Our search and rescue crews lose their battery aircraft to the charger in the middle of a search. We want a white petrol-electric hexacopter of the 1,600 mm class, worked from the roadside by two people.

1. Volume: 30 aircraft a year.
2. Payload: up to 5 kg, with a clear view forward. Our payload mounts clip to two round 18 mm rails, 154 mm between centres. Their lead ends in a keyed M12 plug for 48 V, 3 A and video.
3. Endurance: 2.5 hours with 2 kg; half an hour with 5 kg.
4. On-board supply: 48 V, 1.8 kW continuous. Full thrust: 64 N at each rotor, for climb and gusts.
5. Mass: 12.7 kg without fuel and payload. Our flying permission ends at 25 kg take-off mass.
6. If the engine stops, at least one minute of controlled flight to get down.
7. Size: within a 2.6 m circle with rotors turning, and 750 mm high. For the van it breaks down with hand tools into pieces no longer than 1 m. It must not be possible to put it together wrongly in the dark.
8. It flies in rain and lands on grass and gravel, with landing shocks up to three times its weight.
9. Petrol stays apart from the electrics, and spills leave the aircraft. Refuelling needs no tools.
10. One control on the ground stops engine and rotors without relying on software.
11. Position and heading survive the loss of any one satellite antenna.
12. Cost: build cost below €12,000 each; all tooling together below €25,000.

The maker builds small unmanned aircraft. It has machining, sheet metal, composites, plastics, printing, electronics and assembly in house, and the usual suppliers for castings, mouldings, extrusions, finishing and bought drives.

**Design reasoning**

**What 1.8 kW can lift**

The generator sets the take-off mass. A 29 inch propeller lifts 32 N at 2,100 rpm with 1.1 N m. That is 242 W at the shaft, or 285 W from the bus at 85 per cent efficiency. Six rotors hold up 19.6 kg on 1.71 kW, so I set the limit at 20 kg, which needs 1.77 kW.

Smaller propellers need more power for the same lift: 28 inch ones would take about 1.83 kW, more than the supply gives. On an 800 mm motor radius, neighbouring motors are also 800 mm apart, so 737 mm propellers pass with 63 mm between their tips.

Each direct-drive motor is rated at 1.6 N m and peaks at 2.3 N m. Hover uses 1.1 N m. Full thrust uses nearly the whole peak, so it is for seconds only.

**Arms that leave the body**

The aircraft must shrink for the van, and folding arms are the obvious way. Folded down from a joint 450 mm above the floor, an arm that reaches 496 mm would strike the ground. Folded sideways, it would meet the next joint, 358 mm away. So the arms plug in.

At full thrust a coupling carries 64 N × 442 mm = 28 N m. A turned plug enters a turned socket and an M90 x 1.5 ring draws the faces together. The 79 mm pilot engages 22 mm before the faces meet, the keys 11 mm and the connector 7 mm, so the contacts are aligned before they touch.

Each socket has two keys. The first is on top at clockwise stations and underneath at the others; alone, it would let in an arm of the other hand turned upside down. The second is on the same side everywhere, 60 degrees from the top, so the keys stand 60 degrees apart at clockwise stations and 180 − 60 = 120 at the others. However it is turned, an arm fits only its own hand's stations, and those only upright. A third key fills the slot in the plug that its hand doesn't use.

Tightened to 25 N m, the ring would give about 25 / (0.2 × 0.09) = 1,390 N, and the faces would begin to open at about 28 N m, exactly the load. The pilot would take over from there, but the joint would have no margin in clamping. So the ring is tightened to 40 N m, which holds to 28 × 40 / 25 = 45 N m.

Propellers of both hands have the same screw holes. So a 2 mm pin stands 6.5 mm out of each motor, to one side of the blades' line at clockwise motors and to the other side at the rest, and a blind hole drilled into the hub from below takes it. A propeller of the wrong hand, or one turned over, comes to rest on the pin. Its screws reach only 25 − 16 − 3 = 6 mm past hub and cap, so they can't draw it down flat. If it tilts, the far ones may catch a few threads, but the one next to the pin reaches none and the hub stays askew.

Inside each arm runs a carbon tube, 36 x 0.75 mm. Where it leaves the plug it carries 64 N × 413 mm = 26 N m, or 37 MPa. The white outside is only a fairing.

**Past the skin and into the ribs**

The body's skin is too soft to take six such moments. Behind each socket stands a 3 mm laminate rib with two prongs, 73 mm between their centres. If they take the whole moment, each bears 64 N × 505 mm / 73 mm = 443 N, or 22 MPa at its 6.8 mm end; further in, I estimate 32 MPa at the rib's worst place. Braces carry this to the deck's edge, where three aluminium arcs tie ribs and deck together.

**White skins for thirty aircraft**

A carbon body and six carbon arms would be lighter, but that means seven hand lay-ups an aircraft and 210 a year. Injection tools for a body 536 mm across would use up the tooling money. The cost aim therefore decides: the body is rotationally moulded in PA6, 1.5 mm thick, in one piece with its six stubs. The lid and the arm fairings are thermoformed ASA, 1.4 and 1 mm. Ribs, deck and plates are routed from phenolic laminate. The price of this is mass, more than the brief allows: see 5 below.

**Engine in the open, fuel on the axis**

An engine inside the body would heat the fuel and the electronics. It hangs under the belly instead, with its lowest point 82 mm above the floor. Four cored rubber bushes of 90 N/mm carry its 4.2 kg, which gives a natural frequency of 46 Hz. Under load the engine runs at 150 Hz or more, so the bushes isolate it.

The tank stands on the body's axis, because 4.8 kg of petrol in a side tank would shift the balance as it burns. A spun aluminium tub walls the tank off from the electrics and drains overboard. Vent and drain end on the side away from the exhaust.

**Rails for the payload**

The engine hangs from the same two 18 mm carbon rails that take the payload. They run 172 mm ahead of the body, between two arms, so a camera looks past body, engine and skids, with arms and propellers above its view. With 5 kg hung 300 mm forward of the centre, each rail carries 24.5 N × 199 mm = 4.9 N m at its clamp, or 23 MPa, and 68 MPa in a landing at three times the weight. The trim takes about 5 N more from each front rotor, of the 64 N it has.

Metal sleeves carry the clamp screws' preload through the belly, since nylon would creep under it.

**Two supplies on one bus**

Full thrust draws 6 × 19 = 114 A, three times what the generator gives. Three four-cell packs in series, 1.8 Ah and good for 135 A, lie in parallel with it. They also bring the aircraft down if the engine stops. At 4.0 V a cell I count on 80 per cent of their charge: 1.44 Ah at 37 A is a little over two minutes.

A power board joins both supplies and fuses each arm at 25 A. A latching button on the rear flank earths the ignition and opens the electronic switches in both supplies through its own contacts.

**Leads, hoses and water**

Arm leads run inside the spars and plug through the couplings. An O-ring seals each coupling, a foam ring seals the lid, and drains in the belly let out what still gets in. Three satellite antennas stand on masts on the stubs, clear of the propellers. None is on the lid, so the lid lifts off without a wire.

**Standing on thin legs**

At 20 kg each of four legs bears 49 N. It leans 25 degrees, so without help from the crossbar it bends with 49 × sin 25° × 377 mm = 7.8 N m. In a 12 x 1 mm tube that is 89 MPa, and 267 MPa at three times the weight. On rough ground two legs may take it all, which makes 2 × 267 = 534 MPa. Aluminium 6061 yields near 275 MPa and 7075 near 500, so the legs are 7075 with a 2 mm wall. That brings the 534 MPa down to 345, for 0.13 kg.

**Building and servicing it**

The sockets enter from the stubs' ends; nearly everything else inside goes in through the 376 mm opening. Leg mounts, ribs, floor plate and deck arcs come first, then sockets, power board and landing gear. The engine comes up complete with its rails. The 368 mm deck follows with its avionics, then packs, tub and tank. Arms, masts, lid and propellers come last. With the tub lifted out, a hand reaches the power board through the deck's 220 mm opening.

**Check against the brief**

1. Volume: met as drawn; no process here needs more than 30 sets a year. The carbon that 5 asks for may bring hand lay-ups back, and their hours have to be worked out.
2. Payload: rails and socket are as asked; 5 kg is within the take-off limit, and the view forward is clear below the propellers.
3. Endurance: at an assumed 0.75 kg of petrol per kWh, 2 kg of payload leaves 3.4 kg of fuel and about 3 hours, to be tested. With 5 kg only 0.4 kg of fuel remains, for about 18 minutes: missed, see 5.
4. Supply and thrust: 1.8 kW and 64 N by rating, to be tested. Hover at 20 kg leaves only 30 W, and the electronics (about 16 W) and the trim for a forward payload (about 12 W) use that up. A payload that draws its full 48 V × 3 A = 144 W takes the generator past its continuous rating: missed in that case, see 5.
5. Mass: 14.6 kg dry by estimate: missed by 1.9 kg, mostly the price of plastic and phenolic instead of carbon. Skins, ribs and plates must go to thin carbon, but they weigh only about 2.4 kg: halving that saves 1.2 kg, and 0.7 kg more must come off other parts. Where, and at what cost, has to be worked out. At 12.7 kg dry, with 5 kg of payload and 0.7 kg of fuel, hover takes 1.56 kW. Payload supply, electronics and trim bring that to 1.73 kW, on which the fuel lasts 32 minutes. That would mend 3 by 8 per cent and 4 by 4 per cent, but on assumed consumption and efficiency, so both are to be tested. Above 18.9 kg at take-off the generator falls short again. Take-off at 20 kg, against the 25 permitted: met. Two people lift 10 kg each.
6. Engine failure: about two minutes, to be tested.
7. Size: 2,337 mm over the tips and 652 mm high: met. The longest piece is an arm with its propeller in line, 833 mm: met. A hook spanner and a hex key free an arm: met. The keys let an arm only into stations of its own hand, and only upright; the motors' pins let only the right propeller be screwed down, and only the right way up: met. But nothing tells in the dark whether a ring has had its 40 N m: missed there. The spanner must release at that torque, and ring and arm need marks that fingers can line up.
8. Rain: to be tested. Landing: the legs' tubes hold three times the weight even when only two of them take it, with 345 MPa against about 500. Each mount then puts 6 × 7.8 = 47 N m into the bare skin, which is too soft for an arm's 28, so the mounts must be braced to the ribs. A stone midway between a skid's legs bends its 12 x 1 mm tube with up to 588 N × 280 mm / 4 = 41 N m, or 469 MPa against 275: missed. The skids need the legs' alloy and wall, which adds 0.1 kg to what 5 must save, and a middle tee that grips them without a bolt hole, since the hole there would weaken them just where they bend most. Mounts and skids are then to be tested at this doubled load.
9. Fuel: drips and small spills are caught and drained: met. A fast overfill could outrun the drain's 4 mm bore and top the tub's rim: to be tested. The tank's top shares the air under the lid with the electrics, and the fuel hose crosses their bay unbroken, so keeping vapour away is to be tested. The tub must rise to a seal under the lid, with sealed ways for the hoses, straps and sensor lead that now pass over its rim, and a drain that outruns a fuel can. Refuelling means opening three hand catches and lifting the lid: met. In rain that bares the electrics, so the filler must come up through the lid, with a seal round it.
10. Stop: the button needs no software, but it lies inside the ring of rotors and can't be reached safely while they turn: missed in that case. Then the transmitter has to stop them. A hand-held radio stop with no software in it must work the button's circuits through a hard-wired relay, proof against stray signals in flight. The model below has none of the changes asked for here; stop, tub, filler, ring marks, landing gear and the lighter parts must be in it before release.
11. Antennas: two of three remain; to be tested.
12. Cost: not costed. Rotational moulding, thermoforming and routed phenolic serve it, but the carbon that 5 asks for works against it, so build and tooling must be costed with carbon.

Three weak spots remain in the frame. I estimate that a rib buckles at 2.2 times full thrust and that the motors rise 6 to 9 mm under it. The arms should sway at 10 to 17 Hz, below the rotor's 35 Hz in hover, so every run-up passes through that range. All three need a test, on the carbon parts that 5 asks for, since thinner ribs may buckle sooner.

design.py (build123d, millimetres) builds the pieces and their assembly, and ends with product, the parts list, where each made piece names the folder of its shop programs. Its other words: bodies: what moves as one, the first standing still; joins: how the copies of a body hold; joints: a tree, each at 0 in the pose drawn; after: joints that move first; holds_by: the pair that keeps a setting, or hand, or load; loose: taken away before the rest moves; stops: copies that meet at the end of a range; loops: pins that close a linkage; cables: drawn only; order: each copy with the way it comes from, and how far; show: about six seconds of the product at work; carries: the load of its use; yearly: how many are made in a year; spec: the ratings, loads, sizes and flows of such a product; drives: what moves each axis; tools: tool points with their payload; balances: it walks, flies, swims or balances. Part 1 of 4:

FILE: design.py
"""Petrol-electric hexacopter of the 1600 mm class. The nose points to -y; arm 1 points to +x."""
import math
from functools import cache

from build123d import *


# ---- Layout
MOTOR_R, JOINT_R, ARM_Z = 800, 358, 450  # motor circle, coupling faces, height of the arm roots
ARM_ANGLES = range(0, 360, 60)
BAY_ANGLES = range(30, 360, 60)  # between the arms
BLADE_ANGLES = (92, 150, 68, 100, 86, 14)
GLUE, PAD_GLUE = 0.15, 0.1  # bond lines
PAINT_T = 0.25  # filler and paint on the arms
CLEAR_M3, CLEAR_M4, CLEAR_M5, CLINCH_HOLE, INSERT_HOLE = 3.4, 4.5, 5.5, 4.2, 4
LEAD_IN = 0.5

# ---- Body shell and lid; heights from the plane of the arm roots
SKIN = 1.5
FLANK_AT, FLANK_R, SHOULDER_R = (178, -3), 90, 250
FLANK_LOW, FLANK_HIGH = -50, 45  # the flank's arc runs between these angles
BELLY, LIP, LIP_R, LIP_FILL = -105, 83, 1.5, 2  # a blunt lip, which the melt rounds inside, stands off the lid's edge
RIM, RIM_EDGE_R, OPENING_R = 92, 6, 188  # the rim stands inside the lid's skirt and centres it
STUB_D, STUB_BLEND = 85, 22
VENT_D, BAY_FAN_AT, FAN_INLET_R = 10, (0, 103), 13  # a fan blows fresh air in at the rear; it leaves by two drains in each other bay
FAN_SIZE, FAN_PITCH = (40, 40, 10), 32
LID_Z, LID_R, LID_RISE, LID_WALL = 88, 211, 67, 1.4
LID_SKIRT, LID_EDGE_R = 2.5, 5
LID_DROP, LID_LEAN, LID_PLAY = 7, 4, 0.5  # the skirt goes on down into a gutter
FACET_SLOPE, FACET_APEX, CROWN = 15, 71, 66
SEAL_T, SEAL_SQUEEZE, SEAL_RADII = 6, 2, (210, 214)  # fills the gutter's floor from wall to wall
GUTTER = LID_Z - LID_DROP + SEAL_SQUEEZE - SEAL_T
CATCH_ANGLES, CATCH_SLOPE, CATCH_SCREWS = (270, 30, 150), 49, (-2, 8)
KEEPER_R, KEEPER_PITCH, KEEPER_SETTING = 194, 13, 2  # slots in the keeper set the catch's pull
CATCH_PIVOT, LOOP_PIN, HOOK_SEAT, LOOP_WIRE, CATCH_TAP = (-9, 5.8), (3, 4.2), (9, 2.1), 1.6, 3.5
LAMP_SLOPE, LAMP_SIZE, TAPE_PAD = 8, (34, 34, 9), (24, 24, 2)
LEAD_LIFT, CLIP_POINTS = 3, (2, 4)  # the leads outside lie that far off the skin, in two clips each
STOP_BEARING, STOP_THREAD, STOP_L, STOP_TRAVEL = 90, 16, 26, 4  # stop button on the rear flank
AERIAL_R, AERIAL_BEARINGS, AERIAL_THREAD, AERIAL_STUD = 185, (80, 100), 6, 9  # under the rear bilge
PAYLOAD_AT, PAYLOAD_THREAD, PAYLOAD_L = (-20, -92), 12, 14  # power and video socket under the nose
PANEL_PLAY, PANEL_NUT_T = 0.5, 3

# ---- Inner frame
RIB_T, RIB_START, RIB_END, RIB_TOWER, RIB_FORK_R = 3, 80, 300, 190, 33
RIB_WEB, RIB_STRUT, WEB_CORNER = 4, 130, 2.6  # the rib's truss under the deck
RIB_CHORD, RIB_NECK, RIB_BRACE_Z, CHORD_CORNER = 6, 253, 35, 6  # its truss at the arm's root
RIB_GLUE, LAND_GAP, LAND_L = 1.2, 0.2, 10  # a thick bond line takes up the scatter of the moulded wall; only short lands come near the skin
RIB_SEATS, HOOK_R, HOOK_H = (108, 124, 168, 182), 185.5, 5  # the seats of tub, deck and deck ring, and the hook over the ring
PLATE_T = 1.5  # floor plate, uprights and deck
FLOOR_R, FLOOR_WINDOW_D, FLOOR_WINDOW_R, FLOOR_HOLE_D = 142, 68, 101, 76
UPRIGHT_R, UPRIGHT_W, UPRIGHT_WEB, UPRIGHT_WINDOWS = 212, 46, 6, 4
DECK_Z, DECK_R, DECK_OPENING_R = -42, 184, 110  # with the tub lifted out, a hand reaches the power board through the opening
DECK_WINDOW_D, DECK_WINDOW_R, DECK_WINDOW_ANGLES, KEY_WAY_D = 34, 156, (0, 180, 195, 210, 225, 315, 345), 8
RING_T, RING_RADII, RING_SPAN, RING_BAYS = 1.5, (174, 188.5), 34.5, (30, 150, 270)
RING_NOTCH_D, RING_NOTCH_ANGLE = 10, 18  # lets a leg's bolt and its driver pass
DECK_SCREW_R, DECK_SCREW_ANGLE = 179, 32  # a screw beside each rib
RADIO_BAY, PACK_BAY, RECEIVER_BAY, PILOT_BAY = 30, 90, 150, 270
SLOT_W, STRAP_W, STRAP_T = 3, 20, 1
FRONT_WAY, FUEL_WAY, LEFT_WAY, RIGHT_WAY, POWER_WAY = (20, -92), (98, -56), (-102, -33), (102, -33), (98, 54)
SMALL_WAYS, LARGE_WAYS = (FRONT_WAY, LEFT_WAY, RIGHT_WAY, FUEL_WAY), (POWER_WAY,)
SMALL_WAY_D, LARGE_WAY_D = 11, 22
HOSE_R, FUEL_BEARING, VENT_BEARING, DRAIN_BEARING, OVERBOARD_R = 148, 330, 12, 35, 168  # vent and drain end outboard of the engine, on the side away from the exhaust

# ---- Arm coupling
# Pilot, key and connector meet in that order: 22, 11 and 7 before the faces do.
THREAD_D, THREAD_PITCH, THREAD_L = 90, 1.5, 7
STUB_BORE = STUB_D - 2 * SKIN
SPIGOT_D = STUB_BORE - 0.4
PILOT_D, PILOT_PLAY, PILOT_MOUTH, NOSE_L, COUPLING_BORE = 79, 0.1, 1, 22, 74.6
SEAT_D, SEAT_L, SOCKET_SEAT, PLUG_SEAT = 76.6, 2, -23, -8
SOCKET_L, SOCKET_BAND, TAIL_BORE = 68, 31, 80  # the socket's thin tail reaches over the prongs of the rib
PLUG_L, FLANGE_D, FLANGE_T, FLANGE_CHAMFER = 29, 88.2, 3, 0.2
WAIST_D, WAIST = 79, (6, 20)
WEB_Z, BOSS_WALL, BOSS_RIB, BOSS_RIB_ANGLE, BOSS_SHOULDER, POCKET_CORNER = 4, 1.2, 1.2, 42, 1.5, 2.6  # the plug's boss, in which the spar is bonded
SEAL_BORE, CORD = 76, 1.5  # O-ring on the nose
GROOVE_D, GROOVE = 76.6, (-5, -3)
STUB_SCREW_Z, ARM_SCREW_Z, COUPLING_SCREWS = -28, 25, range(30, 360, 60)
KEY_W, KEY_L, KEY_PLAY, KEY_Z = 4, 16, 0.2, -19  # parallel key DIN 6885 A
SOCKET_KEY_R, PLUG_KEY_R = 38.7, 37.3
SECOND_KEY = 60  # degrees from the top at every station: 60 from the first key at clockwise stations, 120 at the others
NUT_D, NUT_SPAN, NUT_BORE, NUT_RELIEF_D, NUT_CHAMFER = 96, (-6.5, 6), 86.4, 90.6, 1  # the lip turns clear of the painted arm
SPANNER_PIN, SPANNER_Z, LOCK_SCREW_Z, LOCK_SCREW_ANGLE, LOCK_SCREW_L = 5, -0.5, -3.3, 150, 4
CONNECTOR, CONNECTOR_NOSE, CONTACT_PITCH = (11, 22), (8, 19), 11
CONNECTOR_FLANGE, CONNECTOR_TAIL, CONNECTOR_FLOAT, CONNECTOR_END_PLAY = 1.5, 5.5, 0.5, 1.5
STUB_END = JOINT_R - THREAD_L

# ---- Arm; x from the joint face, z from the root's axis
MOTOR_X, TUBE_Z = MOTOR_R - JOINT_R, 15
SPAR_D, SPAR_WALL, SPAR_START, SPAR_L = 36, 0.75, 6, 387
FAIRING, SEAM_GLUE = 1, 0.24  # the shell is only a fairing: two halves, glued on plug and spar, with their seam filled before painting
TUBE_D, ROOT_SPIGOT_D = SPAR_D + 2 * (GLUE + FAIRING), STUB_D - 2 * (GLUE + FAIRING)
ARM_ROWS = ((34, STUB_D, 0), (57, 79, 2), (92, 64, 8), (142, 54, 11), (192, 46, 14), (242, 40, TUBE_Z), (272, TUBE_D, TUBE_Z))  # x, diameter, height
POD_D, POD_CURVE, POD_FLOOR, POD_WAIST, POD_RIM, POD_BLEND = 108, 75, -20, 12, 44, 8
POD_DRAFT = 4  # the floor rises by that angle from the seam, and so leaves the forming tool
POD_VENT_D, POD_VENTS = 9, ((-30, 11), (30, 11))  # in each half, with one more under each motor screw
MOTOR_Z, MOTOR_H, MOTOR_PCD = 22, 29, 36  # outrunner of the 8108 class: four M4 on 36
BRACKET_SPIGOT, BRACKET_BORE, BRACKET_FLANGE, BRACKET_FLOOR = 20, 32, 3, 2
TONGUE_T, TONGUE_END, CHEEK_END, CHEEK_GAP, CHEEK_CORNER = 3.5, 18, -23, 30, 6  # from the motor's axis
WIRE_HOLE, WIRE_Z = 14, 9
ESC_SIZE, ESC_X = (56, 16, 30), 6  # speed controller

# ---- Propeller 29 x 9.5 inch; seat: four M3 on 23 round a 10 mm pilot
PROP_PCD, PROP_PILOT, HUB_D, HUB_H, CAP_D, CAP_T = 23, 10, 44, 16, 36, 3
PIN_D, PIN_R, PIN_ANGLE, PIN_SPAN = 2, 14, 20, (-5.5, 6.5)  # keeps off a propeller of the wrong hand, or one turned over
BLADE_ROWS = ((12, 36, 14.5, 0, -18), (28, 38, 13.5, 6, -19), (48, 47, 10.5, 17, -25), (72, 59, 8, 22, -33), (100, 66, 6.5, 21, -36), (140, 65, 5.5, 15.5, -34),
              (200, 55, 4.5, 11, -27), (260, 44, 3.5, 8.5, -20), (320, 32, 2.5, 7, -13), (348, 25, 1.9, 6.3, -10), (368.5, 5, 0.9, 6, -8))  # radius, chord, thickness, angle, trailing edge

# ---- Antenna masts
MAST_ANGLES, MAST_R = (0, 180, 300), 305
FOOT_D, FOOT_BASE, FOOT_NECK, FOOT_H = 14, 24, 10, 66
ROD_D, ROD_L, ROD_BORE = 5, 229, 5.1
FOOT_SCREW = Location(Plane((FOOT_D / 2, 0, FOOT_BASE / 2), z_dir=(1, 0, 0)))  # set screw
HEAD_D, HEAD_T, HEAD_H, HEAD_SEAT = 30, 2, 15, 12
ANTENNA_D, ANTENNA_H = 70, 12
SADDLE_T, SADDLE_W, SADDLE_END, SADDLE_REACH = 4, 20, 10, 17
LEAD_PLUG_D, LEAD_PLUG_SPAN, TIE_HEIGHTS, TIE_W, TIE_T = 8, (16, 44), (19, 96), 2.5, 0.8

# ---- Belly plate and landing gear; heights from the floor
BELLY_T, BELLY_R = 2, 143
BELLY_WINDOWS = ((226, 146), (90, 248))
PLATE_Z = ARM_Z + BELLY - BELLY_T
GEAR_D, GEAR_WALL, SLEEVE_D, SLEEVE_BORE = 12, 1, 32, 11.7  # the foam is stretched on
SKID_X, SKID_Z, LEG_Y, LEG_SPLAY = 308, SLEEVE_D / 2, 140, 25
SKID_FLAT, SKID_BEND_R, SKID_TURN_UP, SKID_TIP = 150, 60, 7, 162
TUBE_START, TEE_BOLT, LEG_ENTRY = 7, 17, 377  # along the leg, from the skid's axis
TEE_W, TEE_T, TEE_GAP, TEE_BACK, TEE_REACH, TEE_CORNER = 18, 7.75, 0.5, 10, 26, 2
LEG_WALL, LEG_HOLE, MOUNT_SEAT, MOUNT_FLOOR, LEG_INSERT_L = 2, 13, 36, 4, 12  # the leg ends in a mount inside the shell, and is drawn home by a screw from above
MOUNT_PAD, MOUNT_T, MOUNT_WEB, MOUNT_D, MOUNT_BORE, MOUNT_BOSS = 84, 3, 2, 20, 12.1, 8
MOUNT_RELIEF_D, MOUNT_RELIEF_L = 12.6, 3  # room for the drill to run out
MOUNT_SCREWS = ((178, 41), (228, 39), (184, 51), (222, 50))  # through the skin: radius and bearing
LEG_L = LEG_ENTRY + MOUNT_SEAT - TUBE_START
INNER_SLEEVE_L, OUTER_SLEEVE_L = LEG_Y - TEE_W - 1, SKID_TIP + 3

# ---- Rails and engine mounts
RAIL_D, RAIL_X, RAIL_Z, RAIL_SPAN = 18, 77, 320, (-440, 120)
CLAMP_Y, CLAMP_T, CLAMP_PITCH, CLAMP_TAP = 95, 12, 12, 12  # rail clamp
CLAMP_H, CLAMP_JAW, CLAMP_CORNER, CLAMP_SLIT, CLAMP_BORE = PLATE_Z - RAIL_Z, 12, 1.5, 2, RAIL_D + 0.04
CLAMP_POST, CLAMP_REACH, CLAMP_EAR, PINCH_X = 11, 20, 6, 15
LIMITER_HOLE, LIMITER_FLANGE = 6, (11, 1)  # metal sleeves take the screws' preload past the plastic
YOKE_T, YOKE_EYE, YOKE_BORE, YOKE_BAR = 5, 41, 32, 14
BUSH_L, BUSH_D, BUSH_CORES, BUSH_CORE_D = 15, 37, 8, 4.5  # 90 N/mm each: the engine rocks at 46 Hz, under a third of its speed
YOKE_Y = CLAMP_Y - CLAMP_T / 2 - BUSH_L / 2
CRANK_Z, CYLINDER_Y, LUG = 208, -48, (28, 70)
THROW, CON_ROD, BORE = 14, 58, 38  # 32 cc
INTAKE_Z, THROTTLE_X, SERVO_Y, HORN, THROTTLE_RANGE = -31, 78, 4, 12, 75

# ---- Tank and equipment
TANK_R, TANK_SIDE, TANK_H, TANK_CROWN_R, TANK_WALL = 130, 136, 156, 64, 1.8  # holds 7.3 litres
TANK_HEEL, TANK_SHOULDER, TANK_FILL = 30, 20, 131  # 6.5 litres reach the filler's collar, and leave a tenth for air
NECK_AT, NECK_D, NECK_H, NECK_PITCH, FILLER_D = (-40, 0), 38, 16, 3, 32
PICKUP_AT, PROBE_AT, CLUNK_AT, CLUNK_D, HOSE_BORE = (30, 0), (0, -49), (-90, 20), 13, 3
TANK_PORT_D, STEM_D, STEM_L, BUSH_LIP, NIPPLE_Y, NIPPLE_Z, NIPPLE_L = 14, 10, 8, 2, 5, 6, 20
TUB_R, TUB_H, TUB_T, TUB_HEEL, TUB_FLARE = TANK_R + 2, 120, 0.4, 6, 4  # firewall and spill tray between the tank and all electrics
SPOUT_R, SPOUT_D, SPOUT_L = 121, 6, 10
STRAP_R, STRAP_ANGLES, STRAP_TURN, STRAP_TUCK = TUB_R + TUB_FLARE, (60, 120), 7, 15
TANK_STOP_R = TUB_R + TUB_T + 3
PACK_SIZE, PACK_R, GUARD_SIZE, PLUG_SIZE, GUARD_Y, PLUG_Y = (30, 105, 35), 163, (30, 54, 20), (28, 38, 16), 26, -35
CONTROLLER_SIZE, CONTROLLER_PITCH, CONTROLLER_EAR = (32, 90, 60), 104, 3  # hangs in the open air between belly and engine
AVIONICS_R, PAD_SIZE, PILOT_SIZE, RADIO_SIZE, RECEIVER_SIZE, PORT_H = 162, (36, 60, 3), (42, 64, 17), (40, 66, 18), (27, 46, 11), 3
BOARD_R, BOARD_T, BOARD_HOLE_R, BOARD_HOLE_ANGLES, SPACER_H = 66, 1.6, 60, (30, 150, 210, 330), 10
OUTLET_R, BATTERY_AT, BATTERY_PITCH, GENERATOR_AT, GENERATOR_PITCH = 56, (0, 36), 14, (0, 19), 10.9  # on the power board
PILOT_PLUGS, RADIO_PLUG, FAN_PLUG, PAYLOAD_PLUG = ((-16, -28), (11, -28)), (38, -24), (38, -32), (0, -56)

# ---- Take-off limit. A rotor lifts 32 N at 2100 rpm and 1.1 N m, which takes 5.9 A at 85 per cent; so 19.5 kg hover on 1.7 kW, and the limit on 1.77
# of the generator's 1.8 kW. Its 2 kW maximum and the packs give climb and gusts. Fuel and payload share what the dry 14.6 kg leave,
# and are not both aboard in full: 6.5 litres with 0.6 kg, 4.6 litres with 2 kg, or 0.6 litres with 5 kg.
TAKE_OFF_KG, PAYLOAD_KG = 20, 5
BUS_VOLTS, GENERATOR_WATTS, FULL_THRUST, FULL_AMPS = 48, 1800, 64, 19


# ================================================================ helpers
def polar(r, angle, at=(0, 0)):
    return at[0] + r * math.cos(math.radians(angle)), at[1] + r * math.sin(math.radians(angle))


def between(rows, x):
    """The row at x on smooth curves that pass through the given rows and never overshoot them."""
    rates = [[(v - u) / (b[0] - a[0]) for u, v in zip(a[1:], b[1:])] for a, b in zip(rows, rows[1:])]
    slopes = [[0] * len(rates[0]), *([2 * p * q / (p + q) if p * q > 0 else 0 for p, q in zip(a, b)] for a, b in zip(rates, rates[1:])), rates[-1]]
    k = max(i for i in range(len(rows) - 1) if rows[i][0] <= x + 1e-9)
    h = rows[k + 1][0] - rows[k][0]
    t = (x - rows[k][0]) / h
    return [(1 + 2 * t) * (1 - t) ** 2 * a + t * (1 - t) ** 2 * h * p + t * t * (3 - 2 * t) * b + t * t * (t - 1) * h * q
            for a, b, p, q in zip(rows[k][1:], rows[k + 1][1:], slopes[k], slopes[k + 1])]


def half_section(points):
    """A sketch of (radius, z) points, to revolve about Z."""
    with BuildSketch(Plane.XZ) as section:
        with BuildLine():
            Polyline(*points, close=True)
        make_face()
    return section.sketch


def drum(d, start, end, axis="Z", at=(0, 0), mode=Mode.ADD):
    """A cylinder along an axis; at gives the other two coordinates, in the order x, y, z."""
    centre = [*at]
    centre.insert("XYZ".index(axis), (start + end) / 2)
    with Locations(tuple(centre)):
        Cylinder(d / 2, abs(end - start), rotation={"X": (0, 90, 0), "Y": (90, 0, 0), "Z": (0, 0, 0)}[axis], mode=mode)


def block(xs, ys, zs, mode=Mode.ADD):
    """A box between pairs of coordinates."""
    with Locations(tuple((a + b) / 2 for a, b in (xs, ys, zs))):
        Box(*(abs(b - a) for a, b in (xs, ys, zs)), mode=mode)


def tube(d, bore, length):
    with BuildPart() as part:
        with BuildSketch():
            Circle(d / 2)
            Circle(bore / 2, mode=Mode.SUBTRACT)
        extrude(amount=length)
    return part.part


def case(size, corner, edge=0):
    """A box with round corners that stands on z = 0."""
    with BuildPart() as part:
        with BuildSketch():
            RectangleRounded(size[0], size[1], corner)
        extrude(amount=size[2])
        if edge:
            fillet(part.edges().group_by(Axis.Z)[-1], edge)
    return part.part


def belt(d, small_d, span):
    """The outline round a circle at the origin and a smaller one that far along -x."""
    slant = 90 + math.degrees(math.asin((d - small_d) / 2 / span))
    with BuildSketch() as outline:
        Circle(d / 2)
        with Locations((-span, 0)):
            Circle(small_d / 2)
        Polygon(polar(d / 2, slant), polar(small_d / 2, slant, (-span, 0)), polar(small_d / 2, -slant, (-span, 0)), polar(d / 2, -slant), align=None)
    return outline.sketch


def at(place, *point):
    return tuple((place * Pos(*point)).position)


def facing(at, way):
    """The place whose z axis points that way."""
    return Location(Plane(at, z_dir=way))


def on_slope(centre, radius, slope):
    """The place on an arc of the body's section: z along the normal, x down the slope."""
    (r, z), (across, up) = polar(radius, slope, centre), polar(1, slope)
    return Location(Plane((r, 0, z), x_dir=(up, 0, -across), z_dir=(across, 0, up)))


SHOULDER_AT = polar(FLANK_R - SHOULDER_R, FLANK_HIGH, FLANK_AT)
BILGE_TOP = polar(FLANK_R, FLANK_LOW, FLANK_AT)
BILGE_R = (BILGE_TOP[1] - BELLY) / (1 + math.sin(math.radians(FLANK_LOW)))
BILGE_AT = polar(FLANK_R - BILGE_R, FLANK_LOW, FLANK_AT)
DOME_R = (LID_R ** 2 + (LID_RISE - LID_SKIRT) ** 2) / (2 * (LID_RISE - LID_SKIRT))
CATCH_SEAT = on_slope(SHOULDER_AT, SHOULDER_R, CATCH_SLOPE)
KEEPER_SEAT = on_slope((0, LID_RISE - DOME_R), DOME_R, math.degrees(math.acos(KEEPER_R / DOME_R)))
STOP_SEAT = Rot(0, 0, STOP_BEARING) * on_slope(FLANK_AT, FLANK_R, 0)
CORNERS = ((1, 1), (-1, 1), (-1, -1), (1, -1))
RAIL_BOLTS = [(sx * RAIL_X + side * CLAMP_PITCH / 2, sy * CLAMP_Y) for sx, sy in CORNERS for side in (-1, 1)]
CONTROLLER_SCREWS = [(side * CONTROLLER_PITCH / 2, 0) for side in (-1, 1)]
TANK_STOPS = [polar(TANK_STOP_R, a) for a in range(0, 360, 90)]
BOARD_HOLES = [polar(BOARD_HOLE_R, a) for a in BOARD_HOLE_ANGLES]
DECK_SCREWS = [polar(DECK_SCREW_R, bay + side * DECK_SCREW_ANGLE) for bay in RING_BAYS for side in (-1, 1)]
DECK_WAYS = [polar(HOSE_R, a) for a in (FUEL_BEARING, VENT_BEARING)]
SPOUT_AT = polar(SPOUT_R, DRAIN_BEARING)
FAN_TAPS = [(sx * FAN_PITCH / 2, sy * FAN_PITCH / 2) for sx, sy in CORNERS]
FAN_SCREWS = [(BAY_FAN_AT[0] + x, BAY_FAN_AT[1] + y) for x, y in FAN_TAPS]
# The drains lie in line with the catches' screws, so that a straight driver reaches these
DRAIN_RADII = [round(p.X - (p.Z - BELLY - SKIN / 2) / math.tan(math.radians(CATCH_SLOPE)), 1) for p in ((CATCH_SEAT * Pos(x, 0, 0)).position for x in CATCH_SCREWS)]
VENTS = [*(polar(r, a) for a in BAY_ANGLES if a != PACK_BAY for r in DRAIN_RADII), BAY_FAN_AT, *(polar(FAN_INLET_R, a, BAY_FAN_AT) for a in range(0, 360, 60))]
MOTOR_SCREWS = [polar(MOTOR_PCD / 2, a) for a in range(45, 360, 90)]
PROP_SCREWS = [polar(PROP_PCD / 2, a) for a in range(45, 360, 90)]
AXIAL = Rot(0, 90, 0)  # lays a turned piece's z along the arm
FLIP, SIDES = Rot(180, 0, 0), [Rot(0, 0, a) for a in (0, 180)]
LEG_WAY = (-math.sin(math.radians(LEG_SPLAY)), 0, math.cos(math.radians(LEG_SPLAY)))  # up a leg on the +x side
LEG_ACROSS = (-LEG_WAY[2], 0, LEG_WAY[0])
LEG_ENTRIES = [side * Location(Plane((SKID_X, y, SKID_Z - ARM_Z), x_dir=LEG_ACROSS, z_dir=LEG_WAY)) * Pos(0, 0, LEG_ENTRY) for side in SIDES for y in (-LEG_Y, LEG_Y)]


def on_bilge(r, bearing):
    """The place on the bilge's skin at that radius and bearing."""
    return Rot(0, 0, bearing) * on_slope(BILGE_AT, BILGE_R, -math.degrees(math.acos((r - BILGE_AT[0]) / BILGE_R)))


def round_the_coupling(z, d, angles=COUPLING_SCREWS):
    """Places on a diameter of the coupling, each with its z pointing out."""
    return [facing((*polar(d / 2, a), z), (*polar(1, a), 0)) for a in angles]


MOUNT_SEATS = [on_bilge(r, turn + hand * bearing) for turn in (0, 180) for hand in (-1, 1) for r, bearing in MOUNT_SCREWS]
AERIAL_SEATS = [on_bilge(AERIAL_R, a) for a in AERIAL_BEARINGS]
OVERBOARD = [on_bilge(OVERBOARD_R, a) for a in (VENT_BEARING, DRAIN_BEARING)]

# Holes in the shells, as (place on the outside with z pointing out, diameter)
BODY_HOLES = [
    *[(Rot(0, 0, a) * Pos(JOINT_R, 0, 0) * AXIAL * p, CLEAR_M3) for a in ARM_ANGLES for p in round_the_coupling(STUB_SCREW_Z, STUB_D)],
    *[(Rot(0, 0, a) * CATCH_SEAT * Pos(x, 0, 0), CLEAR_M3) for a in CATCH_ANGLES for x in CATCH_SCREWS],
    *[(facing((*polar(MAST_R, a), side * STUB_D / 2), (0, 0, side)), ROD_BORE) for a in MAST_ANGLES for side in (1, -1)],  # a mast stands in both walls of its stub
    *[(p, d) for places, d in ((MOUNT_SEATS, CLEAR_M3), (OVERBOARD, SMALL_WAY_D), (AERIAL_SEATS, AERIAL_THREAD + PANEL_PLAY), ([STOP_SEAT], STOP_THREAD + PANEL_PLAY)) for p in places],
    *[(facing((*p, BELLY), (0, 0, -1)), d) for points, d in (
        (RAIL_BOLTS + CONTROLLER_SCREWS, LIMITER_HOLE), (BOARD_HOLES + FAN_SCREWS, CLEAR_M3), (SMALL_WAYS, SMALL_WAY_D), (LARGE_WAYS, LARGE_WAY_D), (VENTS, VENT_D),
        ([PAYLOAD_AT], PAYLOAD_THREAD + PANEL_PLAY)) for p in points]]
LEG_HOLES = [(entry * FLIP * Pos(0, 0, 3), LEG_HOLE) for entry in LEG_ENTRIES]
LID_HOLES = [(Rot(0, 0, a) * KEEPER_SEAT * Pos(0, side * KEEPER_PITCH / 2, 0), CLEAR_M3) for a in CATCH_ANGLES for side in (-1, 1)]
ARM_HOLES = [  # of the half on the +y side
    *[(AXIAL * p, CLEAR_M3) for p in round_the_coupling(ARM_SCREW_Z, STUB_D) if p.position.Y > 0],
    *[(facing((MOTOR_X + x, y, POD_FLOOR), (0, 0, -1)), POD_VENT_D) for x, y in (*MOTOR_SCREWS, *POD_VENTS) if y > 0]]
SOCKET_TAPS = round_the_coupling(STUB_SCREW_Z, SPIGOT_D)
SOCKET_MAST_HOLES = round_the_coupling(MAST_R - JOINT_R, SPIGOT_D, (0, 180))
PLUG_TAPS = round_the_coupling(ARM_SCREW_Z, ROOT_SPIGOT_D)
SPANNER_HOLES = round_the_coupling(SPANNER_Z, NUT_D, range(0, 360, 60))
LOCK_SCREW, = round_the_coupling(LOCK_SCREW_Z, NUT_D, [LOCK_SCREW_ANGLE])


def pierce(holes, depth=4):
    """Drills the listed holes through a thin wall of the part being built."""
    add([place * Solid.make_cylinder(d / 2, depth + 1, Plane.XY.offset(-depth)) for place, d in holes], mode=Mode.SUBTRACT)


# ================================================================ body
@cache
def body_section(inset=0, gutter=True):
    """Half of the body's section between two arms, as (radius, height), that far inside the skin."""
    shoulder = polar(FLANK_R, FLANK_HIGH, FLANK_AT)
    brink = (SHOULDER_AT[0] + math.sqrt(SHOULDER_R ** 2 - (LIP - SHOULDER_AT[1]) ** 2), LIP)
    step = [(LID_R - LID_WALL - LID_PLAY + (LID_Z - z) * math.tan(math.radians(LID_LEAN)), z) for z in (GUTTER, RIM)]
    top = [(SEAL_RADII[1], GUTTER), *step, (-50, RIM)] if gutter else [(-50, LIP)]
    with BuildSketch() as section:
        with BuildLine():
            RadiusArc((BILGE_AT[0], BELLY), BILGE_TOP, -BILGE_R)
            RadiusArc(BILGE_TOP, shoulder, -FLANK_R)
            RadiusArc(shoulder, brink, -SHOULDER_R)
            Polyline(brink, *top, (-50, BELLY), (BILGE_AT[0], BELLY))
        make_face()
        for corner, radius in ((brink, LIP_R), (step[1], RIM_EDGE_R)) * gutter:
            fillet(section.vertices().sort_by_distance(corner)[0], radius)
        if inset:
            offset(amount=-inset)
            if gutter:
                fillet(section.vertices().sort_by_distance((brink[0] + inset, LIP - inset))[0], LIP_FILL)
        Rectangle(2 * JOINT_R, 2 * JOINT_R, align=(Align.MIN, Align.CENTER), mode=Mode.INTERSECT)
    return section.sketch


@cache
def hull(side, inset=0, end=STUB_END):
    """The solid body above (1) or below (-1) the plane of the arms, with its six stubs."""
    with BuildPart() as half:
        revolve(Plane.YZ * body_section(inset), Axis.Z)
        split(bisect_by=Plane.XY, keep=Keep.TOP if side > 0 else Keep.BOTTOM)
        with BuildSketch(*[Plane((*polar(end, a), 0), x_dir=(*polar(side, a + 90), 0), z_dir=(*polar(1, a), 0)) for a in ARM_ANGLES]):
            Circle(STUB_D / 2 - inset)
            split(bisect_by=Plane.ZX)
        extrude(amount=LID_R - end)
        fillet(half.edges().filter_by(GeomType.BSPLINE), STUB_BLEND + inset)
    return half.part


def make_body_shell():
    halves = []
    for side in (1, -1):
        with BuildPart() as half:
            add(hull(side))
            add(hull(side, SKIN, STUB_END + 5), mode=Mode.SUBTRACT)
            drum(2 * OPENING_R, LIP, RIM + 1, mode=Mode.SUBTRACT)
        halves.append(half.part)
    with BuildPart() as shell:
        add(halves)
        pierce(BODY_HOLES)
        pierce(LEG_HOLES, 9)
    return shell.part


def dome(inset=0, below=LID_DROP):
    """The solid lid: a sphere with a short skirt, six facets and a flat crown."""
    with BuildPart() as solid:
        with BuildSketch(Plane.XZ.rotated((0, 0, 30))) as section:
            with Locations((0, LID_RISE - DOME_R)):
                Circle(DOME_R - inset)
            rim, lean = LID_R - inset, math.tan(math.radians(LID_LEAN))
            Polygon((0, -below), (rim + below * lean, -below), (rim - LID_RISE * lean, LID_RISE), (0, LID_RISE), align=None, mode=Mode.INTERSECT)
            fillet(section.vertices().sort_by(Axis.X)[-2], LID_EDGE_R - inset)
        revolve(axis=Axis.Z)
        for a in ARM_ANGLES:
            facet = Plane((0, 0, FACET_APEX), z_dir=(*polar(math.sin(math.radians(FACET_SLOPE)), a), math.cos(math.radians(FACET_SLOPE))))
            split(bisect_by=facet.offset(-inset), keep=Keep.BOTTOM)
        split(bisect_by=Plane.XY.offset(CROWN - inset), keep=Keep.BOTTOM)
    return solid.part


def make_lid():
    with BuildPart() as lid:
        add(dome())
        add(dome(LID_WALL, LID_DROP + 2), mode=Mode.SUBTRACT)
        pierce(LID_HOLES)
    return lid.part


def make_lid_seal():
    return tube(2 * SEAL_RADII[1], 2 * SEAL_RADII[0], SEAL_T)


def rib_outline(inset):
    """What lies that far inside the skin, in the plane of an arm."""
    with BuildSketch() as outline:
        add(body_section(inset, gutter=False))
        with Locations((LID_R, 0)):
            Rectangle(STUB_END - LID_R, STUB_D - 2 * inset, align=(Align.MIN, Align.CENTER))
        fillet(outline.vertices().filter_by(lambda v: abs(abs(v.Y) - STUB_D / 2 + inset) < 0.01 and v.X < RIB_END), STUB_BLEND + inset)
        Polygon((RIB_START, BELLY), (RIB_END, BELLY), (RIB_END, GUTTER - inset), (RIB_START, GUTTER - inset), align=None, mode=Mode.INTERSECT)
    return outline.sketch


def rib_windows():
    """The windows between a rib's chords, posts and braces."""
    low, foot, knot = DECK_Z - RING_T, BELLY + RIB_WEB, RIB_TOWER + RIB_CHORD / 2
    with BuildSketch() as under_deck:
        add(rib_outline(SKIN + RIB_GLUE + RIB_WEB + WEB_CORNER))
        inner, outer, top = RIB_START + RIB_WEB + WEB_CORNER, RIB_TOWER - WEB_CORNER, low - RIB_CHORD - WEB_CORNER
        Polygon((inner, BELLY), (outer, BELLY), (outer, top), (inner, top), align=None, mode=Mode.INTERSECT)
        with Locations((RIB_STRUT, 0)):
            Rectangle(RIB_WEB + 2 * WEB_CORNER, 4 * RIM, mode=Mode.SUBTRACT)
        for start, end in ((RIB_START + RIB_WEB / 2, RIB_STRUT), (RIB_STRUT, knot)):  # diagonals take the weight of engine and payload out to the flank
            SlotCenterPoint(((start + end) / 2, (foot + low) / 2), (end, low), RIB_WEB + 2 * WEB_CORNER, mode=Mode.SUBTRACT)
    with BuildSketch() as at_root:
        add(rib_outline(SKIN + RIB_GLUE + RIB_CHORD + CHORD_CORNER))
        inner, outer = RIB_TOWER + RIB_CHORD + CHORD_CORNER, RIB_NECK - CHORD_CORNER
        Polygon((inner, BELLY), (outer, BELLY), (outer, RIM), (inner, RIM), align=None, mode=Mode.INTERSECT)
        for z in (RIB_BRACE_Z, -RIB_BRACE_Z):  # a brace from each prong takes the arm's lift and moment to the knot at the deck's edge
            SlotCenterPoint(((knot + RIB_NECK) / 2, (low + z) / 2), (RIB_NECK, z), RIB_CHORD + 2 * CHORD_CORNER, mode=Mode.SUBTRACT)
    with BuildSketch() as windows:
        for cores, corner in ((under_deck, WEB_CORNER), (at_root, CHORD_CORNER)):
            for face in cores.faces():
                make_face(face.outer_wire().offset_2d(corner).edges())
    return windows.sketch


def make_rib():
    low, high = DECK_Z - RING_T, RIM
    with BuildSketch() as lands:
        with Locations((RIB_START + 2 * LAND_L, BELLY), (BILGE_AT[0] - LAND_L, BELLY), polar(BILGE_R, FLANK_LOW - 10, BILGE_AT), polar(FLANK_R, FLANK_HIGH, FLANK_AT), (LID_R, GUTTER)):
            Circle(LAND_L / 2 + SKIN)
        add(rib_outline(SKIN + LAND_GAP), mode=Mode.INTERSECT)
    tub, deck, strap, ring = RIB_SEATS
    hook = DECK_Z + PAD_GLUE
    with BuildPart() as rib:
        with BuildSketch() as plan:
            add(rib_outline(SKIN + RIB_GLUE))
            fillet(plan.vertices().group_by(Axis.X)[-1], 2)  # leads the prongs into the socket
            add(lands.sketch)
            Polygon((0, DECK_Z + PLATE_T), (tub, DECK_Z + PLATE_T), (tub, DECK_Z), (deck, DECK_Z), (deck, low - 0.5), (strap, low - 0.5), (strap, low), (ring, low),
                    (ring, low - 2), (RIB_TOWER, low - 2), (RIB_TOWER, hook), (HOOK_R, hook), (HOOK_R, hook + HOOK_H), (RIB_TOWER, hook + 2 * HOOK_H),
                    (RIB_TOWER, high), (0, high), align=None, mode=Mode.SUBTRACT)
            with Locations((RIB_END, 0)):
                Circle(RIB_FORK_R, mode=Mode.SUBTRACT)
            add(rib_windows(), mode=Mode.SUBTRACT)
        extrude(amount=RIB_T)
    return rib.part


def sharp_corners(sketch):
    """The vertices of a sketch at which its outline has a kink."""
    found = []
    for vertex in sketch.vertices():
        a, b = (e.tangent_at(0 if (e @ 0 - Vector(vertex)).length < 1e-4 else 1) for e in sketch.edges() if vertex in e.vertices())
        if abs(a.dot(b)) < 0.98:
            found.append(vertex)
    return found


def make_upright():
    """Props the gutter at a catch; it is pushed out along the sloping bilge until it is tight, whatever the moulding's height."""
    def floor(across):
        return BILGE_AT[1] - math.sqrt((BILGE_R - SKIN) ** 2 - (math.hypot(UPRIGHT_R, across) - BILGE_AT[0]) ** 2) + GLUE

    half, top = UPRIGHT_W / 2, GUTTER - SKIN - GLUE
    pitch = (top - floor(half) - UPRIGHT_WEB) / UPRIGHT_WINDOWS
    with BuildPart() as upright:
        with BuildSketch():
            with BuildLine():
                ThreePointArc((-half, floor(half)), (0, floor(0)), (half, floor(half)))
                Polyline((half, floor(half)), (half, top), (-half, top), (-half, floor(half)))
            make_face()
            with Locations((0, (top + floor(half)) / 2)), GridLocations(0, pitch, 1, UPRIGHT_WINDOWS):
                RectangleRounded(UPRIGHT_W - 2 * UPRIGHT_WEB, pitch - UPRIGHT_WEB, 4, mode=Mode.SUBTRACT)
        extrude(amount=PLATE_T)
    return upright.part


def make_floor_plate():
    with BuildPart() as plate:
        with BuildSketch():
            Circle(FLOOR_R)
            Circle(FLOOR_HOLE_D / 2, mode=Mode.SUBTRACT)
            with PolarLocations(FLOOR_WINDOW_R, 6, BAY_ANGLES[0]):
                Circle(FLOOR_WINDOW_D / 2, mode=Mode.SUBTRACT)
            with PolarLocations(FLOOR_R, 6):  # slots that space the ribs
                SlotOverall(2 * (FLOOR_R - RIB_START + 2), RIB_T + 2 * GLUE, mode=Mode.SUBTRACT)
            with Locations(*RAIL_BOLTS, *CONTROLLER_SCREWS):
                Circle(LIMITER_HOLE / 2, mode=Mode.SUBTRACT)
            with Locations(*BOARD_HOLES):
                Circle(CLEAR_M3 / 2, mode=Mode.SUBTRACT)
        extrude(amount=PLATE_T)
    return plate.part


def make_deck_ring():
    """One of three arcs; each slides out under the hooks of two ribs."""
    inner, outer = RING_RADII
    with BuildPart() as ring:
        with BuildSketch():
            with BuildLine():
                CenterArc((0, 0), (inner + outer) / 2, -RING_SPAN, 2 * RING_SPAN)
            trace(line_width=outer - inner)
            for d, r, angle in ((CLINCH_HOLE, DECK_SCREW_R, DECK_SCREW_ANGLE), (RING_NOTCH_D, outer, RING_NOTCH_ANGLE)):
                with Locations(polar(r, -angle), polar(r, angle)):
                    Circle(d / 2, mode=Mode.SUBTRACT)
        extrude(amount=RING_T)
    return ring.part


def make_deck():
    straps = [(STRAP_R + STRAP_T / 2, a + turn) for a in STRAP_ANGLES for turn in (0, 180)] + [(PACK_R + side * (PACK_SIZE[0] + STRAP_T) / 2, PACK_BAY) for side in (-1, 1)]
    with BuildPart() as deck:
        with BuildSketch():
            Circle(DECK_R)
            Circle(DECK_OPENING_R, mode=Mode.SUBTRACT)
            with Locations(*[polar(DECK_WINDOW_R, a) for a in DECK_WINDOW_ANGLES]):
                Circle(DECK_WINDOW_D / 2, mode=Mode.SUBTRACT)
            with GridLocations(2 * RAIL_X, 2 * CLAMP_Y, 2, 2):  # a driver reaches the rail clamps' screws
                SlotCenterToCenter(CLAMP_PITCH, KEY_WAY_D, mode=Mode.SUBTRACT)
            for r, a in straps:
                with Locations(polar(r, a)):
                    SlotOverall(STRAP_W + SLOT_W + 1, SLOT_W, rotation=a + 90, mode=Mode.SUBTRACT)
            with Locations(*DECK_WAYS, SPOUT_AT):
                Circle(SMALL_WAY_D / 2, mode=Mode.SUBTRACT)
            with Locations(*DECK_SCREWS, *TANK_STOPS):
                Circle(CLEAR_M3 / 2, mode=Mode.SUBTRACT)
        extrude(amount=PLATE_T)
    return deck.part


def make_belly_plate():
    with BuildSketch() as window:
        for size in BELLY_WINDOWS:
            Rectangle(*size)
        fillet(window.vertices(), 12)
    with BuildPart() as plate:
        with BuildSketch():
            Circle(BELLY_R)
            add(window.sketch, mode=Mode.SUBTRACT)
            with Locations(*RAIL_BOLTS):
                Circle(LIMITER_HOLE / 2, mode=Mode.SUBTRACT)
        extrude(amount=BELLY_T)
    return plate.part


# ================================================================ coupling
THREAD_CHAMFER = 1
SOCKET_OUTSIDE = [(THREAD_D / 2 - THREAD_CHAMFER, 0), (THREAD_D / 2, -THREAD_CHAMFER), (THREAD_D / 2, THREAD_CHAMFER - THREAD_L), (THREAD_D / 2 - THREAD_CHAMFER, -THREAD_L),
                  (SPIGOT_D / 2, -THREAD_L), (SPIGOT_D / 2, 1 - SOCKET_L), (SPIGOT_D / 2 - 0.3, -SOCKET_L)]
SOCKET_INSIDE = [(PILOT_D / 2 + PILOT_MOUTH, 0), (PILOT_D / 2, -PILOT_MOUTH), (PILOT_D / 2, SOCKET_SEAT), (SEAT_D / 2, SOCKET_SEAT), (SEAT_D / 2, SOCKET_SEAT - SEAT_L),
                 (COUPLING_BORE / 2, SOCKET_SEAT - SEAT_L), (COUPLING_BORE / 2, -SOCKET_BAND), (TAIL_BORE / 2, -SOCKET_BAND - 1), (TAIL_BORE / 2, -SOCKET_L)]
NOSE_R = (PILOT_D - PILOT_PLAY) / 2
PLUG_OUTSIDE = [(NOSE_R - LEAD_IN, -NOSE_L), (NOSE_R, 3 * LEAD_IN - NOSE_L), (NOSE_R, 0), (FLANGE_D / 2, 0), (FLANGE_D / 2, FLANGE_T - FLANGE_CHAMFER),
                (FLANGE_D / 2 - FLANGE_CHAMFER, FLANGE_T), (ROOT_SPIGOT_D / 2, FLANGE_T), (ROOT_SPIGOT_D / 2, PLUG_L - LEAD_IN), (ROOT_SPIGOT_D / 2 - LEAD_IN, PLUG_L)]
PLUG_INSIDE = [(SEAT_D / 2, -NOSE_L), (SEAT_D / 2, PLUG_SEAT), (COUPLING_BORE / 2, PLUG_SEAT), (COUPLING_BORE / 2, WEB_Z)]
BOSS_AT, BOSS_BORE = (-TUBE_Z, 0), SPAR_D + 2 * GLUE


def keyway():
    """The socket's keyway, drawn on its top."""
    with BuildSketch(Plane((-SPIGOT_D / 2, 0, KEY_Z), x_dir=(0, 0, 1), z_dir=(-1, 0, 0))) as outline:
        SlotOverall(KEY_L + KEY_PLAY / 2, KEY_W + KEY_PLAY / 2)
    return outline.sketch


def make_socket():
    """Its first key is on top at a clockwise station; at the others the socket is fitted half a turn round. So it has two keyways for the second key, and one stays empty."""
    with BuildPart() as socket:
        revolve(half_section(SOCKET_OUTSIDE + SOCKET_INSIDE[::-1]), Axis.Z)
        pierce([(place, 3) for place in SOCKET_TAPS], 5)
        pierce([(place, CLEAR_M5) for place in SOCKET_MAST_HOLES])
        for turn in (0, SECOND_KEY, SECOND_KEY + 180):
            extrude(Rot(0, 0, turn) * keyway(), -KEY_W - 1, mode=Mode.SUBTRACT)
    return socket.part


def plug_pockets(inset):
    """The three windows round the plug's boss, that far inside their walls."""
    with BuildSketch() as pockets:
        Circle(SEAT_D / 2 - inset)
        with Locations(BOSS_AT):
            Circle(BOSS_BORE / 2 + BOSS_WALL + inset, mode=Mode.SUBTRACT)
        for angle in (-BOSS_RIB_ANGLE, BOSS_RIB_ANGLE):
            with Locations(polar(SEAT_D / 2, angle, BOSS_AT)):
                Rectangle(SEAT_D, BOSS_RIB + 2 * inset, rotation=angle, mode=Mode.SUBTRACT)
    return pockets.sketch


def make_plug():
    """Of the two opposite slots in its nose, one takes the socket's first key and a glued key fills the other; the third slot takes the socket's second key."""
    with BuildPart() as plug:
        revolve(half_section([*PLUG_OUTSIDE, (0, PLUG_L), (0, WEB_Z), *PLUG_INSIDE[::-1]]), Axis.Z)
        for d, (start, end) in ((GROOVE_D, GROOVE), (WAIST_D, WAIST)):
            revolve(half_section([(d / 2, start), (THREAD_D / 2, start), (THREAD_D / 2, end), (d / 2, end)]), Axis.Z, mode=Mode.SUBTRACT)
        with BuildSketch(Plane.XY.offset(PLUG_L)):
            for face in plug_pockets(POCKET_CORNER).faces():
                make_face(face.outer_wire().offset_2d(POCKET_CORNER).edges())
            with Locations(BOSS_AT):
                Circle(BOSS_BORE / 2 - BOSS_SHOULDER)
        extrude(amount=FLANGE_T - PLUG_L, mode=Mode.SUBTRACT)
        with Locations((*BOSS_AT, PLUG_L)):
            CounterSinkHole(BOSS_BORE / 2, BOSS_BORE / 2 + LEAD_IN, PLUG_L - SPAR_START, 90)
        block((-FLANGE_D / 2, FLANGE_D / 2), (-(KEY_W + KEY_PLAY) / 2, (KEY_W + KEY_PLAY) / 2), (-NOSE_L, KEY_L - NOSE_L), Mode.SUBTRACT)
        with Locations(Rot(0, 0, SECOND_KEY)):
            block((-FLANGE_D / 2, 0), (-(KEY_W + KEY_PLAY) / 2, (KEY_W + KEY_PLAY) / 2), (-NOSE_L, KEY_L - NOSE_L), Mode.SUBTRACT)
        pierce([(place, 3) for place in PLUG_TAPS], 4)
    return plug.part


def make_lock_ring():
    """Its rim is knurled. It is run on by hand, drawn up to 40 N m by a hook spanner with a pin, and locked by a screw that bears on the socket's thread."""
    mouth, back = NUT_SPAN
    with BuildPart() as ring:
        revolve(half_section([(THREAD_D / 2, mouth), (NUT_D / 2, mouth), (NUT_D / 2, back), (NUT_BORE / 2, back), (NUT_BORE / 2, FLANGE_T),
                              (NUT_RELIEF_D / 2, FLANGE_T), (NUT_RELIEF_D / 2, 0), (THREAD_D / 2, 0)]), Axis.Z)
        chamfer(ring.edges().filter_by(GeomType.CIRCLE).group_by(SortBy.RADIUS)[-1], NUT_CHAMFER)
        pierce([(LOCK_SCREW, 3), *((place, SPANNER_PIN) for place in SPANNER_HOLES)])
    return ring.part


def make_connector_plate():
    """Its notches clock it on the keys; the connector floats in its window."""
    with BuildSketch() as windows:
        Circle(SEAT_D / 2 - 6)
        RectangleRounded(CONNECTOR[0] + 10, CONNECTOR[1] + 12, 3, mode=Mode.SUBTRACT)
        for turn in (0, 90):
            Rectangle(SEAT_D, 6, rotation=turn, mode=Mode.SUBTRACT)
        fillet(sharp_corners(windows.sketch_local), 2)
    with BuildPart() as plate:
        with BuildSketch():
            Circle(SEAT_D / 2 - 0.1)
            RectangleRounded(*(size + 2 * CONNECTOR_FLOAT for size in CONNECTOR), 2, mode=Mode.SUBTRACT)
            add(windows.sketch, mode=Mode.SUBTRACT)
            with Locations((-PLUG_KEY_R, 0)):
                RectangleRounded(KEY_W + 3.5, KEY_W + KEY_PLAY, 1.6, mode=Mode.SUBTRACT)
            for turn in (SECOND_KEY, SECOND_KEY + 180):
                with Locations(polar(-SOCKET_KEY_R, turn)):
                    RectangleRounded(KEY_W + 3.5, KEY_W + KEY_PLAY, 1.6, rotation=turn, mode=Mode.SUBTRACT)
        extrude(amount=SEAT_L)
    return plate.part


# ================================================================ arm
def arm_body(inset=0, start=FLANGE_T + GLUE, rim=POD_RIM):
    """The solid arm, that far inside its skin, as its +y half has it: round root, swept-up taper, tube and pod."""
    def station(x, z):
        return Plane((x, 0, z), x_dir=(0, 0, -1), z_dir=(1, 0, 0))

    def barrel(z):
        return POD_D / 2 - POD_CURVE + math.sqrt((POD_CURVE - inset) ** 2 - (z - POD_WAIST) ** 2), z

    first, last, low = ARM_ROWS[0][0], ARM_ROWS[-1][0], POD_FLOOR - 5
    with BuildPart() as pod:
        with BuildSketch(Plane.XZ):
            with BuildLine():
                RadiusArc(barrel(low), barrel(rim), inset - POD_CURVE)
                Polyline(barrel(rim), (0, rim), (0, low), barrel(low))
            make_face()
        revolve(axis=Axis.Z)
        split(bisect_by=Plane.XY.offset(POD_FLOOR + inset).rotated((POD_DRAFT, 0, 0)))
        fillet(pod.faces().sort_by(Axis.Z)[0].edges(), POD_BLEND - inset)
    with BuildPart() as arm:
        for k in range(35):
            x = first + (last - first) * k / 34
            d, z = between(ARM_ROWS, x)
            with BuildSketch(station(x, z)):
                Circle(d / 2 - inset)
        loft()
        with BuildSketch(station(start, 0)):
            Circle(STUB_D / 2 - inset)
        extrude(amount=first - start)
        with BuildSketch(station(last, TUBE_Z)):
            Circle(TUBE_D / 2 - inset)
        extrude(amount=MOTOR_X - last)
        add(Pos(MOTOR_X, 0, 0) * pod.part)
        fillet(arm.edges().filter_by(GeomType.BSPLINE).filter_by(lambda e: e.center().X > last + 50 and e.bounding_box().max.Z > 0), POD_BLEND + inset)
    return arm.part


@cache
def make_left_arm_shell():
    with BuildPart() as half:
        add(arm_body())
        add(arm_body(FAIRING, 0, POD_RIM + 3), mode=Mode.SUBTRACT)
        split(bisect_by=Plane.ZX.offset(SEAM_GLUE / 2))
        pierce(ARM_HOLES)
    return half.part


def make_right_arm_shell():
    with BuildPart() as half:
        add(make_left_arm_shell())
        mirror(about=Plane.XZ, mode=Mode.REPLACE)
    return half.part


BRACKET_AXIS, BRACKET_X, BRACKET_D = (0, TUBE_Z - MOTOR_Z), SPAR_START + SPAR_L - MOTOR_X, SPAR_D - 2 * SPAR_WALL - 2 * GLUE


def make_motor_bracket():
    """A spigot in the spar's end, with a tongue and two cheeks; the motor stands on z = 0. It is bonded in a jig that lays the tongue square to the plug's slots."""
    face, wide = BRACKET_X + BRACKET_FLANGE, (-SPAR_D, SPAR_D)
    with BuildPart() as bracket:
        drum(BRACKET_D, BRACKET_X - BRACKET_SPIGOT, BRACKET_X, "X", BRACKET_AXIS)
        chamfer(bracket.edges().sort_by(Axis.X)[0], LEAD_IN)
        drum(SPAR_D, BRACKET_X, TONGUE_END, "X", BRACKET_AXIS)
        drum(BRACKET_BORE, BRACKET_X - BRACKET_SPIGOT, face - BRACKET_FLOOR, "X", BRACKET_AXIS, Mode.SUBTRACT)
        block((face, TONGUE_END), wide, (0, SPAR_D), Mode.SUBTRACT)
        block((CHEEK_END, TONGUE_END), wide, (-SPAR_D, -TONGUE_T), Mode.SUBTRACT)
        with BuildSketch(Plane.XY.offset(-TONGUE_T)):
            RectangleRounded(-2 * face, CHEEK_GAP, CHEEK_CORNER)
        extrude(amount=-SPAR_D, mode=Mode.SUBTRACT)
        drum(WIRE_HOLE, BRACKET_X, face, "X", (0, WIRE_Z - MOTOR_Z), Mode.SUBTRACT)
        with Locations(*MOTOR_SCREWS):
            Hole(CLEAR_M4 / 2, TONGUE_T)
    return bracket.part

def make_propeller_cap():
    with BuildPart() as cap:
        with BuildSketch():
            Circle(CAP_D / 2)
            Circle(PROP_PILOT / 2, mode=Mode.SUBTRACT)
            with Locations(*PROP_SCREWS):
                Circle(CLEAR_M3 / 2, mode=Mode.SUBTRACT)
        extrude(amount=CAP_T)
    return cap.part


FOOT_OUTSIDE = [(FOOT_D / 2, -1), (FOOT_D / 2, FOOT_BASE), (FOOT_NECK / 2, FOOT_BASE + 6), (FOOT_NECK / 2, FOOT_H - 1), (FOOT_NECK / 2 - 1, FOOT_H)]
HEAD_OUTSIDE = [(FOOT_NECK / 2 - LEAD_IN, 0), (FOOT_NECK / 2, LEAD_IN), (FOOT_NECK / 2, HEAD_H - HEAD_T), (HEAD_D / 2, HEAD_H - HEAD_T), (HEAD_D / 2, HEAD_H)]


def make_mast_foot():
    with BuildPart() as foot:
        revolve(half_section([(0, -1), *FOOT_OUTSIDE, (0, FOOT_H)]), Axis.Z)
        drum(STUB_D, -FOOT_D, FOOT_D, "X", (0, -STUB_D / 2), Mode.SUBTRACT)  # saddle
        drum(ROD_BORE, -1, FOOT_H, mode=Mode.SUBTRACT)
        pierce([(FOOT_SCREW, 3)], FOOT_D / 2)
    return foot.part


def make_mast_saddle():
    """Lies across the stub round the mast's foot."""
    with BuildPart() as saddle:
        with BuildSketch():
            for turn in (90, 270):
                add(belt(SADDLE_W, SADDLE_END, SADDLE_REACH), rotation=turn)
            Circle(FOOT_D / 2 + GLUE, mode=Mode.SUBTRACT)
        extrude(amount=SADDLE_REACH, both=True)
        drum(STUB_D + 2 * SADDLE_T, -SADDLE_W, SADDLE_W, "X", (0, -STUB_D / 2), Mode.INTERSECT)
        drum(STUB_D + 2 * PAD_GLUE, -SADDLE_W, SADDLE_W, "X", (0, -STUB_D / 2), Mode.SUBTRACT)
    return saddle.part


def make_mast_head():
    with BuildPart() as head:
        revolve(half_section([(0, 0), *HEAD_OUTSIDE, (0, HEAD_H)]), Axis.Z)
        drum(ROD_BORE, 0, HEAD_SEAT, mode=Mode.SUBTRACT)
    return head.part


# ================================================================ landing gear and rails
LEG_BOLT = TEE_BOLT - TUBE_START  # from the foot end
CROSSBAR_L = 2 * (SKID_X - TUBE_START)
CROSSBAR_BOLTS = (LEG_BOLT, CROSSBAR_L - LEG_BOLT)
SKID_HOLES = [((0, -LEG_Y, 0), LEG_ACROSS), ((0, 0, 0), (0, 0, -1)), ((0, LEG_Y, 0), LEG_ACROSS)]
TIP_WAY = polar(1, SKID_TURN_UP)
BEND_END = polar(SKID_BEND_R, SKID_TURN_UP - 90, (SKID_FLAT, SKID_BEND_R))
SKID_END = polar(SKID_TIP, SKID_TURN_UP, BEND_END)


def make_leg():
    with BuildPart() as leg:
        add(tube(GEAR_D, GEAR_D - 2 * LEG_WALL, LEG_L))
        drum(CLEAR_M3, -GEAR_D, GEAR_D, "X", (0, LEG_BOLT), Mode.SUBTRACT)
    return leg.part


def make_crossbar():
    with BuildPart() as bar:
        add(tube(GEAR_D, GEAR_D - 2 * GEAR_WALL, CROSSBAR_L))
        for z in CROSSBAR_BOLTS:
            drum(CLEAR_M3, -GEAR_D, GEAR_D, "X", (0, z), Mode.SUBTRACT)
    return bar.part


def make_skid():
    with BuildPart() as skid:
        with BuildLine(Plane.YZ) as path:
            Line((-SKID_FLAT, 0), (SKID_FLAT, 0))
            for side in (-1, 1):
                TangentArc((side * SKID_FLAT, 0), (side * BEND_END[0], BEND_END[1]), tangent=(side, 0))
                Line((side * BEND_END[0], BEND_END[1]), (side * SKID_END[0], SKID_END[1]))
        with BuildSketch(Plane((0, -SKID_END[0], SKID_END[1]), z_dir=(0, TIP_WAY[0], -TIP_WAY[1]))):
            Circle(GEAR_D / 2)
            Circle(GEAR_D / 2 - GEAR_WALL, mode=Mode.SUBTRACT)
        sweep(path=path.wire())
        with Locations(*[facing(at, way) for at, way in SKID_HOLES]):
            Cylinder(CLEAR_M3 / 2, 2 * GEAR_D, mode=Mode.SUBTRACT)
    return skid.part


def make_tee_half():
    """The skid runs along y and the leg along x; both axes lie just above the inner face, z = 0."""
    with BuildPart() as half:
        with BuildSketch():
            with Locations(((TEE_REACH - TEE_BACK) / 2, 0)):
                RectangleRounded(TEE_REACH + TEE_BACK, TEE_W, TEE_CORNER)
        extrude(amount=-TEE_T)
        drum(GEAR_D, -TEE_W, TEE_W, "Y", (0, TEE_GAP / 2), Mode.SUBTRACT)
        drum(GEAR_D, 0, TEE_REACH + 1, "X", (0, TEE_GAP / 2), Mode.SUBTRACT)
        with Locations((0, 0), (TEE_BOLT, 0)):
            Hole(CLEAR_M3 / 2)
    return half.part


def bilge(inset):
    """A quarter of the solid body, that far inside its skin, as the rear leg on the +x side meets it."""
    with BuildPart() as quarter:
        revolve(Plane.XZ * body_section(inset, gutter=False), Axis.Z, 90)
    return LEG_ENTRIES[1].inverse() * quarter.part
